Research labs and biobanks keep samples in 5 mL screw-cap cryovials, in freezers at −80 °C and in nitrogen vapour. They need an 81-place cryobox, 9 x 9, that holds these tall vials upright. A user in thick gloves slides the box from its rack, finds a place by eye with the box still shut, opens it, takes one vial without moving its neighbours, and closes it again. The box is labelled on its front wall, and the map of places must always agree with that label.

Cold gas must reach the vials, and liquid must run out by itself. The box need not seal or insulate. It is washed with mild detergent, wiped with 70% ethanol and autoclaved empty. Every inside face must be reachable for washing, by hand and without tools.

This is mid-priced labware: cost matters, but a box must last for years. The maker is a plastics moulder that assembles by hand. Nothing can be printed, machined or glued after moulding.

| Need | Target or limit |
|---|---|
| Yearly volume | 100,000 |
| Vial | 12.4 mm tube, cap up to 13.5 mm, 90 to 92 mm tall, 8 g filled |
| Footprint | 133 x 133 mm, within 1 mm |
| Rack bay | 135 mm wide, 100 mm high |
| Vial showing above its holder | 10 mm or more |
| Lean of a standing vial | 2° at most |
| Empty mass | 250 g at most |
| Stacking | three full boxes on top, unable to slide off |
| Opening force, dry | 5 N at most |
| Closing | fully shut in one orientation only |
| Pull on a frozen-in vial, any place | 30 N with no part of the box coming loose |
| Draining when flooded, on a flat shelf | 30 s at most |
| Temperature | −196 to 121 °C |

---

**Fitting 81 vials into 133 mm**

The footprint and the vial settle most of the plan. With 1.5 mm walls I have 130 mm inside at the rim, and a deep moulded tub needs draft, so the floor is narrower: 1° over 65 mm takes 1.1 mm from each side. Caps of 13.5 mm set the lower limit of the pitch. At 14.4 mm the outer vials would stand 0.07 mm from the wall at the floor. I take 14.2 mm, which leaves 0.9 mm there and 0.7 mm between the largest caps.

Height is just as tight. A 92 mm vial has to stand under a closed lid in a 100 mm bay. Feet of 1 mm, a 1.5 mm floor, 93 mm clear and a 1.5 mm ceiling make 97 mm, and stacking ribs bring it to 97.8 mm.

**Keeping a tall vial upright**

The obvious answer is a moulded lattice of square cells, floor to rim. It fails on draft. With half a degree on each face over 65 mm, a web that is 1 mm thick at the top is 2.1 mm at the bottom. That leaves a 12.1 mm cell for a 12.4 mm tube.

So I guide the vial near its top, with a plate of round holes. A bare 1.5 mm deck would let the vial flop, so each hole continues as a sleeve through the plate's 10.5 mm height; only the outermost sleeves are open towards the tub wall over the lowest 5 mm. The hole is 12.9 mm at its throat, opens to a 13.4 mm mouth above, and widens to 13.1 mm at the bottom for the mould pin. Play across the 10 mm below the throat allows a lean of 0.59 in 10, or 3.4°. On the floor, 75 mm below the throat, the foot could be 4 mm astray, yet only 1.8 mm separates neighbouring tubes. The foot needs guiding too.

A second holed plate low in the tub would need a funnel about 2.8 mm wide all round each hole. Such funnels overlap at this pitch, and all that survives of the plate is the points between them. I mould those points into the floor: 64 cones, 24 mm high, 7 mm wide at the root and 1.2 mm at the tip. At tip height the foot strays 2.7 mm, and a cone gathers 3.2 mm on the diagonal. Cones of 10 mm would meet a foot 3.6 mm astray on their very tips, where it could hang. In the outer rows the tub wall does this work on the outward side.

Solid cones would sink and cool slowly, so each is hollow from below for 16 mm, which leaves walls of about 1.2 mm.

**A plate that comes out for washing**

Gluing is ruled out, and screws need tools. The plate snaps in. Its hollow band, 6.5 mm high, rests on the tub's rim. Sixteen short guides centre it with 0.2 mm of play a side, and four hooks catch in two slots, one each in the left and right walls.

Something must flex by 1.4 mm as the barbs pass. If it were the hooks, 2.8 mm deep and 7.1 mm long to the barb, the strain would be 1.5 x 1.4 x 2.8 / 7.1² = 12%, which would leave them bent. If it is the tub's 130 mm wall, the strain is about 12 x 1.4 x 1.5 / 130² = 0.15%. So the hooks are stiff and the wall springs. I estimate the wall, with its slot and finger opening, at 2.2 N/mm, so 3.1 N a side; with a 35° ramp and friction of 0.35, pressing in takes about 9 N.

Hooks and guides stand 4.8 mm to the side of a hole's middle. Opposite the middle, the tube reaches 63.0 mm from the centre and would hit them, as they begin at 62 mm.

The barb's shoulder is level, 0.1 mm under the slot's upper edge. A slope of 20° would draw the plate down, but it fails both ways. With friction of 0.25, a straight pull of 2 x 3.1 x tan(70° + 14°) = 59 N would free the plate. A corner vial tips it about the far edge of the rim, 123 mm away, while the hooks hold 66 mm from that edge, which leaves 59 x 66 / 123 = 32 N. With friction below about 0.24, which ice can bring about, this falls under 30 N. Yet at the 0.35 I took for pressing in, a hand would have to pull with 2 x 3.1 x tan(70° + 19.3°), about 500 N.

A level shoulder yields to no pull by hand, so a side wall has to be eased outwards to free the plate. A 3 mm slot gives no fingertip a hold for that. Between its hooks each slot therefore runs down into a finger opening, 18 mm wide and 17 mm high in all. It ends in a point: the foot of the vial behind it can stray 1.6 mm past the wall's inner face on its way down, and would hang on a level edge, while the sloping edges lead it back.

An 8 mm lug on the tub's rear rim enters a notch in the band. Turned round, the plate lands on the lug and stands 2.5 mm high, so the map keeps its relation to the front label.

**A lid for gloves and frost**

A latch or a hinge would give frost something to lock and would ask for fine finger work. I let the lid rest by its own weight. Its skirt slips 4 mm over the raised deck with 0.3 mm of play a side and stops on the band. The price is that an overturned box sheds its lid, and the box can't be lifted by it. Whether the buyer accepts that is still to be asked; if not, the lid needs a light catch.

Both rear corners of lid and deck are cut off, 5 mm at 45° on the lid's outline. Turned any other way, a cut corner of the lid overlaps a square deck corner by 2.2 mm, far more than the play, so the lid stands high there. A much larger cut would run into the corner hole.

The lid is clear, and sixteen ridges divide its top into 81 cells. They are 0.15 mm high and come straight from the mould, since nothing can be printed afterwards. There are no letters or numbers, so the user counts from the cut corners.

**Gas, liquid and stacking**

The two slots, 26 x 3 mm each, serve as vents as well as catches; the hooks cover only a tenth of them. The finger openings add 170 mm² a side. The floor has 72 drains of 4 mm, set between the places of each row so that standing vials can't close them. Drains are useless flat on a shelf, so the tub stands on eight feet 1 mm high, with eight gaps of 46 mm between them: 368 mm². About 1.1 litres should leave in 2V / (0.6 A √(2gh)), roughly 9 s.

The feet stand inside four ribs, 0.8 mm high, on the lid below. The middle feet meet the ribs after about 0.7 mm, and all feet land between the grid ridges.

**Material and moulds**

Polypropylene is cheaper, but it is cloudy and turns brittle well above −80 °C. Acrylic softens below 121 °C. Polycarbonate is clear, tough in the cold and survives the autoclave. I use it for all three pieces, so they shrink together and the fits hold.

At 100,000 a year all three are injection moulded. The tub needs two slides for its slots and finger openings. Its flow path from the middle of the floor to a rim corner is about 160 mm, or 107 wall thicknesses, which polycarbonate can fill. The plate is cored from below to keep its sections thin, and two slides free the barbs. The lid needs only two polished halves, with its gate inside a low ring in the middle cell. Only the vials are bought, by the user.

Assembly is short: stand the tub with its lug to the rear, press in the plate until both sides click, try a gauge vial in corner and middle holes, and put on the lid.

**Check against the brief**

- Places and vial: met. A 92 mm vial has 1 mm under the ceiling.
- Footprint: met; 133 mm, and about 133.5 mm with lid and plate pushed to one side.
- Bay: met, at 97.8 mm high.
- Sliding out in gloves: not shown. The bay leaves 1 mm a side, and the front wall has no grip. Unless the buyer's racks leave the side walls within reach, the front wall needs a pull.
- Vial showing: met; 14.5 mm for the shortest vial.
- Lean: met as drawn, but only just; about 1.9° in the outer rows, where the foot has most room, with the plate's own play. A further 0.13 mm over the 75 mm makes 2°, so moulding tolerances must be worked in, and the cones' roots widened to suit.
- Mass: met, 221 g.
- Stacking: met. A full box weighs 8.5 N. I take four, 34 N, or 4.3 N a foot. At 5 mm from the skirt, over 12 mm of 1.5 mm ceiling, that is 4.8 MPa.
- Opening: met dry, 0.5 N. Frost is to be tested.
- One orientation: met.
- Frozen-in vial: not shown; the hooks must be strengthened, then tested with the catch iced. A corner vial's 30 N loads the hooks with 30 x 123 / 66 = 56 N. If the two hooks of one side take it all, each has 28 N, 2.2 mm off the middle of its shank, which draft narrows to 1.3 x 2.55 mm at the barb: 28 / 3.3 + 6 x 28 x 2.2 / (1.3 x 2.55²) = 52 MPa, where polycarbonate yields at about 60. The shank then bends and tilts the shoulder by about 5°, so friction of 0.09 still holds it. Nothing draws the plate down, and it can lift by 0.1 mm. But tipping gives the hook nearer the vial about 31 N, so 58 MPa, and the sharp corner between shank and shoulder raises that past yield. The hooks need more width than 1.4 mm and a radius in that corner.
- Washing by hand: met by working; the release is to be tested by hand. A bare fingertip in the opening eases the wall out by 1.4 mm, which takes 1.4 x 2.2 = 3.1 N, and that side of the plate is lifted; then the other. With the plate out, a thin brush reaches between the cones and into the plate's hollows, which are about 5 mm across and 9 mm deep.
- Draining: met by the working above; the last film on the flat floor is to be tested.
- Detergent and ethanol: polycarbonate stands mild detergent and a wipe with 70% ethanol; crazing at the hooks is to be tested.
- Temperature: to be tested by cycling. Repeated autoclaving will haze the lid and weaken all three pieces, so years of use aren't shown. The buyer must name the number of cycles, and the plastic must change if it can't bear them. The plate should be snapped in or out only when warm.
- Cost: not costed. There are three moulds, two of them with slides; their price and that of a box must be worked out before they are ordered.

One more weak spot: two neighbours with 13.5 mm caps can lean together until they touch, so inner vials need a picker or thin jaws. A gloved hand alone can't do what the brief describes, and the footprint leaves no wider pitch. Even 8 x 8 places would stand only 8 x 14.2 / 7 = 16.2 mm apart, and the 2.7 mm between caps still admits no gloved finger. Will the buyer accept a picker?

The model below has no picker, and the buyer's answer must be known before the moulds are released.

design.py (build123d, millimetres) builds the pieces and their assembly, and ends with product, the parts list, where each made piece names the folder of its shop programs. Its other words: bodies: what moves as one, the first standing still; joins: how the copies of a body hold; joints: a tree, each at 0 in the pose drawn; after: joints that move first; loose: taken away before the rest moves; stops: copies that meet at the end of a range; order: each copy with the way it comes from, and how far; show: about six seconds of the product at work; prop: only held or worked on; carries: the load of its use; yearly: how many are made in a year; spec: the ratings, loads, sizes and flows of such a product.

FILE: design.py
"""Cryobox for 81 cryovials of 5 mL: base, rack plate and lid, moulded in polycarbonate."""
from math import radians, tan

from build123d import *


# All pieces
WIDTH = 133  # cryobox footprint, for a freezer rack's bay of 135 to 140
CORNER_R = 2.5
WALL = 1.5
DRAFT = 1
SLOPE = tan(radians(DRAFT))
LEAD_IN = 0.5
EDGE_R = 0.8  # the base's lower edge and the lid's upper one
ROWS, PITCH = 9, 14.2  # cryovial hole: 9 x 9 at 14.2
INSIDE = WIDTH - 2 * WALL
INSIDE_R = CORNER_R - WALL
OUTER_ROW = (ROWS - 1) * PITCH / 2

# Base
BASE_H = 67.5
BASE_DRAFT = 0.7  # outside
EDGE_BREAK = 0.3
ROOT_R = 0.5  # inside corners
SLOT_L, SLOT_H, SLOT_DROP = 26, 3, 7  # vent and catch, below the rim
FINGER_W, FINGER_H = 18, 17  # opening from the slot's upper edge down, to ease the wall out and free the plate
FOOT_H, STACK_PLAY = 1, 0.5  # feet that stand inside the ribs of the lid below
FOOT_GAP, FOOT_GAP_PITCH = 46, 58  # eight gaps between the feet let the drains run out
FLOOR_Z = FOOT_H + WALL
DRAIN_D = 4  # between the places of a row, so that a full box drains too
PEG_D, PEG_TIP_D, PEG_H = 7, 1.2, 24  # pointed cones that gather the foot of a leaning vial
PEG_CORE_D, PEG_CORE_TIP_D, PEG_CORE_H = 5, 1.2, 16  # their hollows
LUG_L, LUG_H, LUG_PLAY = 8, 2.5, 0.4  # on the rear rim: the plate seats one way only

# Rack plate
BAND_H, RISER_H = 6.5, 4
DECK_Z = BAND_H + RISER_H
RISER_T, LID_PLAY = 1.2, 0.3  # the riser's wall, and its play in the lid a side
HOLE_D, MOUTH_D = 12.9, 13.4  # cryovial hole: 12.7 to 13.8 clear
CORE_DRAFT = 0.5  # all that is formed from below
SLEEVE_D = 15.2  # the holes go on as sleeves through the plate's height
LATTICE = 119  # below the ledge the outer sleeves end here, clear of the band
WEB_T, WEB_X, WEB_OFF = 1.4, 62, 4.8  # webs inside the band, so far off a hole's middle
GUIDE_AT = [side * y for side in (-1, 1) for y in (PITCH + WEB_OFF, OUTER_ROW - WEB_OFF)]  # on each side
GUIDE_H, GUIDE_PLAY = 4, 0.2  # guides under the webs centre the plate in the base
GUIDE_LEAD, GUIDE_LEAD_H = 1, 2  # their lead-in
HOOK_AT = [side * (PITCH - WEB_OFF) for side in (-1, 1)]  # two hooks to a slot, which stays open
BARB, BARB_LAND, RAMP_H = 1.4, 0.3, 3  # reach into the slot, by which the base's wall springs out
RAMP = 35  # from plumb; the shoulder is level, so that a pull doesn't spread the base's wall
BARB_PLAY = 0.1  # of the shoulder under the slot's upper edge

# Lid
LID_H = 23
KEY = 5  # rear chamfers: the lid seats one way only
RIB_L, RIB_W, RIB_H, RIB_AT, RIB_DRAFT = 41, 2.4, 0.8, 62, 10  # stacking ribs
LINE_W, LINE_H, LINE_L, LINE_DRAFT = 0.6, 0.15, 130, 30  # grid that the places are read by, as ridges
GATE_RING_D, GATE_WELL_D, GATE_RING_H = 10, 6.5, 0.3  # round the gate mark
LID_Z = BASE_H + BAND_H

VIAL_D, VIAL_H, CAP_D, CAP_H = 12.4, 91, 13, 9
VIAL_AT = (-OUTER_ROW, OUTER_ROW, FLOOR_Z)

ON_FACE = (Align.CENTER, Align.CENTER, Align.MIN)


def up(z):
    return Plane.XY.offset(z)


def down(z):
    return Plane((0, 0, z), x_dir=(1, 0, 0), z_dir=(0, 0, -1))


def places():
    return GridLocations(PITCH, PITCH, ROWS, ROWS)


def between_places():
    return GridLocations(PITCH, PITCH, ROWS - 1, ROWS - 1)


def keyed_outline(inset):
    """The lid's outline, chamfered at the rear, set in by so much all round."""
    with BuildSketch() as outline:
        Rectangle(WIDTH, WIDTH)
        chamfer(outline.vertices().group_by(Axis.Y)[-1], KEY)
        fillet(outline.vertices(), CORNER_R)
        if inset:
            offset(amount=-inset)
    return outline.sketch


def slot_plane(side):
    """Middle of the slot, just outside the left (-1) or right (1) wall, looking in."""
    return Plane((side * WIDTH / 2, 0, BASE_H - SLOT_DROP - SLOT_H / 2), x_dir=(0, 1, 0), z_dir=(-side, 0, 0))


def tub_room():
    """The hollow of the base."""
    with BuildPart() as room:
        with Locations((0, 0, FLOOR_Z)):
            Box(INSIDE, INSIDE, BASE_H - FLOOR_Z, align=ON_FACE)
        draft(room.faces().filter_by(Plane.XY, reverse=True), down(BASE_H), DRAFT)
        fillet(room.edges().group_by(Axis.Z)[1], INSIDE_R)
        fillet(room.edges().group_by(Axis.Z)[0], ROOT_R)
    return room.part


def make_base():
    with BuildPart() as base:
        # Tub
        with BuildSketch(up(FOOT_H)):
            RectangleRounded(WIDTH, WIDTH, CORNER_R)
        extrude(amount=BASE_H - FOOT_H)
        draft(base.faces().filter_by(Plane.XY, reverse=True), down(BASE_H), BASE_DRAFT)
        chamfer(base.edges().group_by(Axis.Z)[-1], EDGE_BREAK)
        fillet(base.edges().group_by(Axis.Z)[0], EDGE_R)
        add(tub_room(), mode=Mode.SUBTRACT)
        # Feet, at the corners and the middle of each side
        span = 2 * (RIB_AT - STACK_PLAY) - RIB_W
        with BuildSketch(down(FOOT_H)):
            RectangleRounded(span, span, CORNER_R)
            RectangleRounded(span - 2 * WALL, span - 2 * WALL, INSIDE_R, mode=Mode.SUBTRACT)
            with PolarLocations(0, 2, angular_range=180), GridLocations(FOOT_GAP_PITCH, 0, 2, 1):
                Rectangle(FOOT_GAP, WIDTH, mode=Mode.SUBTRACT)
        extrude(amount=FOOT_H, taper=RIB_DRAFT)
        # Hollow pegs, each blended into a disc of the floor
        with BuildPart(mode=Mode.PRIVATE) as peg:
            with BuildSketch(Plane.XZ) as half:
                Polygon((0, 0), (PEG_D, 0), (PEG_D, WALL), (PEG_D / 2, WALL), (PEG_TIP_D / 2, WALL + PEG_H),
                        (0, WALL + PEG_H), align=None)
                fillet(half.vertices().filter_by_position(Axis.X, PEG_TIP_D / 2, PEG_D / 2), ROOT_R)
            revolve(axis=Axis.Z)
        with Locations((0, 0, FOOT_H)), between_places():
            add(peg.part)
            Cone(PEG_CORE_D / 2, PEG_CORE_TIP_D / 2, PEG_CORE_H, align=ON_FACE, mode=Mode.SUBTRACT)
        # Drains
        with BuildSketch(up(FOOT_H)):
            with GridLocations(PITCH, PITCH, ROWS - 1, ROWS):
                Circle(DRAIN_D / 2)
        extrude(amount=WALL, taper=DRAFT, mode=Mode.SUBTRACT)
        # Slots
        with BuildSketch(slot_plane(-1), slot_plane(1)):
            Rectangle(SLOT_L, SLOT_H)
        extrude(amount=2 * WALL, mode=Mode.SUBTRACT)
        # Finger openings through both walls, pointed below so that no vial's foot hangs on them
        tip_y = SLOT_H / 2 - FINGER_H
        knee_y = tip_y + FINGER_W / 2
        with BuildSketch(slot_plane(-1)) as opening:
            Polygon((-FINGER_W / 2, 0), (-FINGER_W / 2, knee_y), (0, tip_y), (FINGER_W / 2, knee_y),
                    (FINGER_W / 2, 0), align=None)
            fillet(opening.vertices(), ROOT_R)
        extrude(amount=WIDTH, mode=Mode.SUBTRACT)
        # Key lug
        with BuildSketch(up(BASE_H)):
            with Locations((0, (WIDTH - WALL - EDGE_BREAK) / 2)):
                Rectangle(LUG_L, WALL - EDGE_BREAK)
        extrude(amount=LUG_H, taper=DRAFT)
    return base.part


def plate_body():
    """The outside of the rack plate, solid: band and riser."""
    with BuildPart() as body:
        with BuildSketch():
            RectangleRounded(WIDTH, WIDTH, CORNER_R)
        extrude(amount=BAND_H, taper=DRAFT)
        with BuildSketch(up(BAND_H)):
            add(keyed_outline(WALL + LID_PLAY))
        extrude(amount=RISER_H, taper=DRAFT)
        chamfer(body.edges().group_by(Axis.Z)[-1], LEAD_IN)
    return body.part


def along_sides(count, offsets):
    """Places at these offsets along all four sides of the plate, or along the left and right one."""
    return [side * Pos(0, y) for side in PolarLocations(0, count) for y in offsets]


def coring(face, height):
    """A drafted hollow in the plate's underside."""
    with BuildPart() as hollow:
        extrude(face, amount=height)
        draft(hollow.faces().filter_by(Plane.XY, reverse=True), Plane.XY, CORE_DRAFT)
    return hollow.part


def blade(edge):
    """A guide or hook under a web, from the points of its outer edge down to its tip."""
    tip_z = edge[-1][1]
    with BuildPart() as part:
        with BuildSketch(Plane.XZ):
            Polygon((WEB_X - tip_z * SLOPE, tip_z), *edge[::-1], (INSIDE / 2 - GUIDE_PLAY, 0), (WEB_X, 0), align=None)
        extrude(amount=WEB_T / 2, both=True)
        draft(part.faces().filter_by(Axis.Y), down(0), CORE_DRAFT)
    return part.part


def guide():
    knee_z = GUIDE_LEAD_H - GUIDE_H
    knee_x = INSIDE / 2 - GUIDE_PLAY + knee_z * SLOPE
    return blade([(knee_x, knee_z), (knee_x - GUIDE_LEAD, -GUIDE_H)])


def hook():
    wall_x, catch_z = INSIDE / 2 - SLOT_DROP * SLOPE, -SLOT_DROP - BARB_PLAY
    crest_x = wall_x + BARB
    return blade([(wall_x - GUIDE_PLAY, catch_z), (crest_x, catch_z), (crest_x, catch_z - BARB_LAND),
                  (crest_x - RAMP_H * tan(radians(RAMP)), catch_z - BARB_LAND - RAMP_H)])


def make_rack_plate():
    guides, hooks = along_sides(4, GUIDE_AT), along_sides(2, HOOK_AT)
    with BuildSketch() as webs:
        with Locations(*guides, *hooks), Locations((WEB_X, 0)):
            Rectangle(WIDTH / 2 - WEB_X, WEB_T, align=(Align.MIN, Align.CENTER))
    with BuildPart() as plate:
        add(plate_body())
        # Hollow between the sleeves, up to the deck
        with BuildSketch(mode=Mode.PRIVATE) as gaps:
            add(keyed_outline(WALL + LID_PLAY + RISER_T))
            with places():
                Circle(SLEEVE_D / 2, mode=Mode.SUBTRACT)
            add(webs.sketch, mode=Mode.SUBTRACT)
        pockets = [gap.fillet_2d(ROOT_R, gap.vertices()) for gap in gaps.faces() if gap.area > RISER_T ** 2]
        add([coring(pocket, DECK_Z - WALL) for pocket in pockets], mode=Mode.SUBTRACT)
        # Hollow behind the band, up to the lid's ledge
        with BuildSketch(mode=Mode.PRIVATE) as channel:
            RectangleRounded(INSIDE, INSIDE, INSIDE_R)
            Rectangle(LATTICE, LATTICE, mode=Mode.SUBTRACT)
            add(webs.sketch, mode=Mode.SUBTRACT)
        add(coring(channel.face(), BAND_H - WALL), mode=Mode.SUBTRACT)
        # Vial holes with their lead-in
        throat_z = DECK_Z - LEAD_IN
        foot_r = HOLE_D / 2 + throat_z * tan(radians(CORE_DRAFT))
        with BuildPart(mode=Mode.PRIVATE) as hole:
            with BuildSketch(Plane.XZ):
                Polygon((0, 0), (foot_r, 0), (HOLE_D / 2, throat_z), (MOUTH_D / 2, DECK_Z), (0, DECK_Z), align=None)
            revolve(axis=Axis.Z)
        with places():
            add(hole.part, mode=Mode.SUBTRACT)
        # Notch for the key lug
        with BuildSketch():
            with Locations((0, (WIDTH - WALL) / 2)):
                Rectangle(LUG_L + 2 * LUG_PLAY, 2 * WALL)
        extrude(amount=LUG_H + LUG_PLAY, taper=DRAFT, mode=Mode.SUBTRACT)
        # Guides and hooks
        add([place * guide() for place in guides] + [place * hook() for place in hooks])
    return plate.part


def make_lid():
    with BuildPart() as lid:
        # Tray
        with BuildSketch():
            add(keyed_outline(0))
        extrude(amount=LID_H, taper=DRAFT)
        fillet(lid.edges().group_by(Axis.Z)[-1], EDGE_R)
        with BuildSketch():
            add(keyed_outline(WALL))
        extrude(amount=LID_H - WALL, taper=DRAFT, mode=Mode.SUBTRACT)
        fillet(lid.edges(Select.LAST).group_by(Axis.Z)[-1], ROOT_R)
        mouth = lid.faces().sort_by(Axis.Z)[0].inner_wires()[0]
        chamfer(mouth.edges(), LEAD_IN)
        # Grid of 81 cells
        with BuildPart(mode=Mode.PRIVATE) as line:
            with BuildSketch(up(LID_H)):
                Rectangle(LINE_W, LINE_L)
            extrude(amount=LINE_H, taper=LINE_DRAFT)
        with PolarLocations(0, 2, angular_range=180), GridLocations(PITCH, 0, ROWS - 1, 1):
            add(line.part)
        # Stacking ribs
        with BuildSketch(up(LID_H)):
            with PolarLocations(RIB_AT, 4):
                SlotOverall(RIB_L, RIB_W, rotation=90)
        extrude(amount=RIB_H, taper=RIB_DRAFT)
        # Ring round the gate mark
        with Locations((0, 0, LID_H)):
            Cone(GATE_RING_D / 2, GATE_RING_D / 2 - GATE_RING_H, GATE_RING_H, align=ON_FACE)
            Cone(GATE_WELL_D / 2 - GATE_RING_H, GATE_WELL_D / 2, GATE_RING_H, align=ON_FACE, mode=Mode.SUBTRACT)
    return lid.part


def make_cryovial():
    # Tube, cap and sample as one solid
    with BuildPart() as vial:
        Cylinder(VIAL_D / 2, VIAL_H - CAP_H, align=ON_FACE)
        with Locations((0, 0, VIAL_H - CAP_H)):
            Cylinder(CAP_D / 2, CAP_H, align=ON_FACE)
        ends = vial.edges().sort_by(Axis.Z)
        chamfer([ends[0], ends[-1]], LEAD_IN)
    return vial.part


if __name__ == "__main__":
    assembly = Compound(children=[
        Location((0, 0, 0)) * make_base(),  # Base-1
        Location((0, 0, BASE_H)) * make_rack_plate(),  # Rack plate-1
        Location((0, 0, LID_Z)) * make_lid(),  # Lid-1
        Location(VIAL_AT) * make_cryovial(),  # Cryovial-1
    ])

TEAL = "#1f9a9e plastic"
UP = [0, 0, 1]
LID_LIFT, LID_CLEAR, VIAL_LIFT, RACK_TRAVEL = 110, 30, 80, 140
LID_WEIGHT = 0.51  # newtons
BAY = "freezer rack bay for tall boxes, 135 to 140 wide and 100 or more high"
BOX_GRIP = [WIDTH / 2 - BASE_H / 2 * tan(radians(BASE_DRAFT)), 0, BASE_H / 2]
LID_GRIP = [WIDTH / 2 - LID_H / 2 * SLOPE, 0, LID_Z + LID_H / 2]
CAP_GRIP = [VIAL_AT[0] + CAP_D / 2, VIAL_AT[1], FLOOR_Z + VIAL_H - CAP_H / 2]

product = {
    "name": "Cryobox, 81 places for 5 mL cryovials",
    "yearly": 100000,
    "pieces": {
        "Base": {"folder": "base", "material": "PC", "finish": TEAL},
        "Rack plate": {"folder": "rack_plate", "material": "PC", "finish": TEAL},
        "Lid": {"folder": "lid", "material": "PC", "finish": "clear"},
        "Cryovial": {"bought": "cryovial 5 mL, 12.4 x 91, filled", "material": "PP medical",
                     "finish": "white plastic", "grams": 8, "prop": True},
    },
    "bodies": {"box": ["Base-1", "Rack plate-1"], "lid": ["Lid-1"], "vial": ["Cryovial-1"]},
    "joins": [["Rack plate-1", "Base-1", "snap"]],
    "joints": [
        {"name": "lid", "type": "slide", "on": "box", "moves": "lid", "at": [0, 0, LID_Z], "axis": UP,
         "range": [0, LID_LIFT], "loose": True},
        {"name": "vial", "type": "slide", "on": "box", "moves": "vial", "at": list(VIAL_AT), "axis": UP,
         "range": [0, VIAL_LIFT], "loose": True, "after": {"lid": LID_LIFT}},
    ],
    "stops": [{"joint": "lid", "at": 0, "between": ["Lid-1", "Rack plate-1"]},
              {"joint": "vial", "at": 0, "between": ["Cryovial-1", "Base-1"]}],
    "order": [{"put": ["Base-1"]},
              {"put": ["Rack plate-1"], "from": UP, "travel": 20},
              {"put": ["Cryovial-1"], "from": UP, "travel": VIAL_LIFT},  # by the user: the box is sold empty
              {"put": ["Lid-1"], "from": UP, "travel": LID_CLEAR}],
    "show": [{"move": {"lid": LID_LIFT}, "seconds": 1.5}, {"move": {"vial": VIAL_LIFT}, "seconds": 1.5},
             {"move": {"vial": 0}, "seconds": 1.5}, {"move": {"lid": 0}, "seconds": 1.5}],
    "carries": [{"on": ["Lid-1"], "newtons": 34},  # a stack of four full boxes
                {"on": ["Base-1"], "newtons": 6.5}],  # 81 filled vials
    "spec": {
        "size": [WIDTH, WIDTH, LID_Z + LID_H + RIB_H],
        "grams": 221,
        "mates": [["Rack plate-1", "cryovial hole"]],
        "wetted": ["Base-1", "Rack plate-1", "Lid-1"],  # in washing; the sample touches only its vial
        "meets": ["water", "ethanol", "autoclave"],  # autoclaved empty, with the lid off
        "range_c": [-196, 121],
        "loads": [{"on": "Rack plate-1", "newtons": 30, "way": UP}],
        # The lid slips over the riser with play and rests on the band by its weight. A full box weighs 8.5 N.
        "acts": [
            {"act": "slide full box from rack", "mate": BAY, "from": 0, "to": RACK_TRAVEL, "grip": "Base-1",
             "at": BOX_GRIP, "by": ["feet on the steel shelf", "ice"], "source": "worked; frost estimated",
             "curve": [[0, 0], [1, 6], [5, 2.5], [RACK_TRAVEL, 2.5]]},
            {"act": "lift lid off", "joint": "lid", "from": 0, "to": LID_CLEAR, "grip": "Lid-1", "at": LID_GRIP,
             "hold": "Base-1", "by": [["Lid-1", "Rack plate-1"]], "source": "worked",
             "curve": [[0, LID_WEIGHT], [LID_CLEAR, LID_WEIGHT]]},
            {"act": "tube from hole", "joint": "vial", "from": 0, "to": VIAL_LIFT, "grip": "Cryovial-1",
             "at": CAP_GRIP, "hold": "Base-1", "by": [["Cryovial-1", "Rack plate-1"]], "source": "worked",
             "curve": [[0, 0.08], [VIAL_LIFT, 0.08]]},
            {"act": "tube into hole", "joint": "vial", "from": VIAL_LIFT, "to": 0, "grip": "Cryovial-1",
             "at": CAP_GRIP, "hold": "Base-1", "by": [["Cryovial-1", "Rack plate-1"]], "source": "worked",
             "curve": [[VIAL_LIFT, -0.08], [0, -0.08]]},
            {"act": "press lid on", "joint": "lid", "from": LID_CLEAR, "to": 0, "grip": "Lid-1", "at": LID_GRIP,
             "hold": "Base-1", "by": [["Lid-1", "Rack plate-1"]], "source": "worked",
             "curve": [[LID_CLEAR, -LID_WEIGHT], [0, -LID_WEIGHT]]},
            {"act": "slide full box into rack", "mate": BAY, "from": 0, "to": RACK_TRAVEL, "grip": "Base-1",
             "at": BOX_GRIP, "by": ["feet on the steel shelf"], "source": "worked",
             "curve": [[0, 0], [1, 3], [RACK_TRAVEL, 2.5]]},
        ],
    },
}
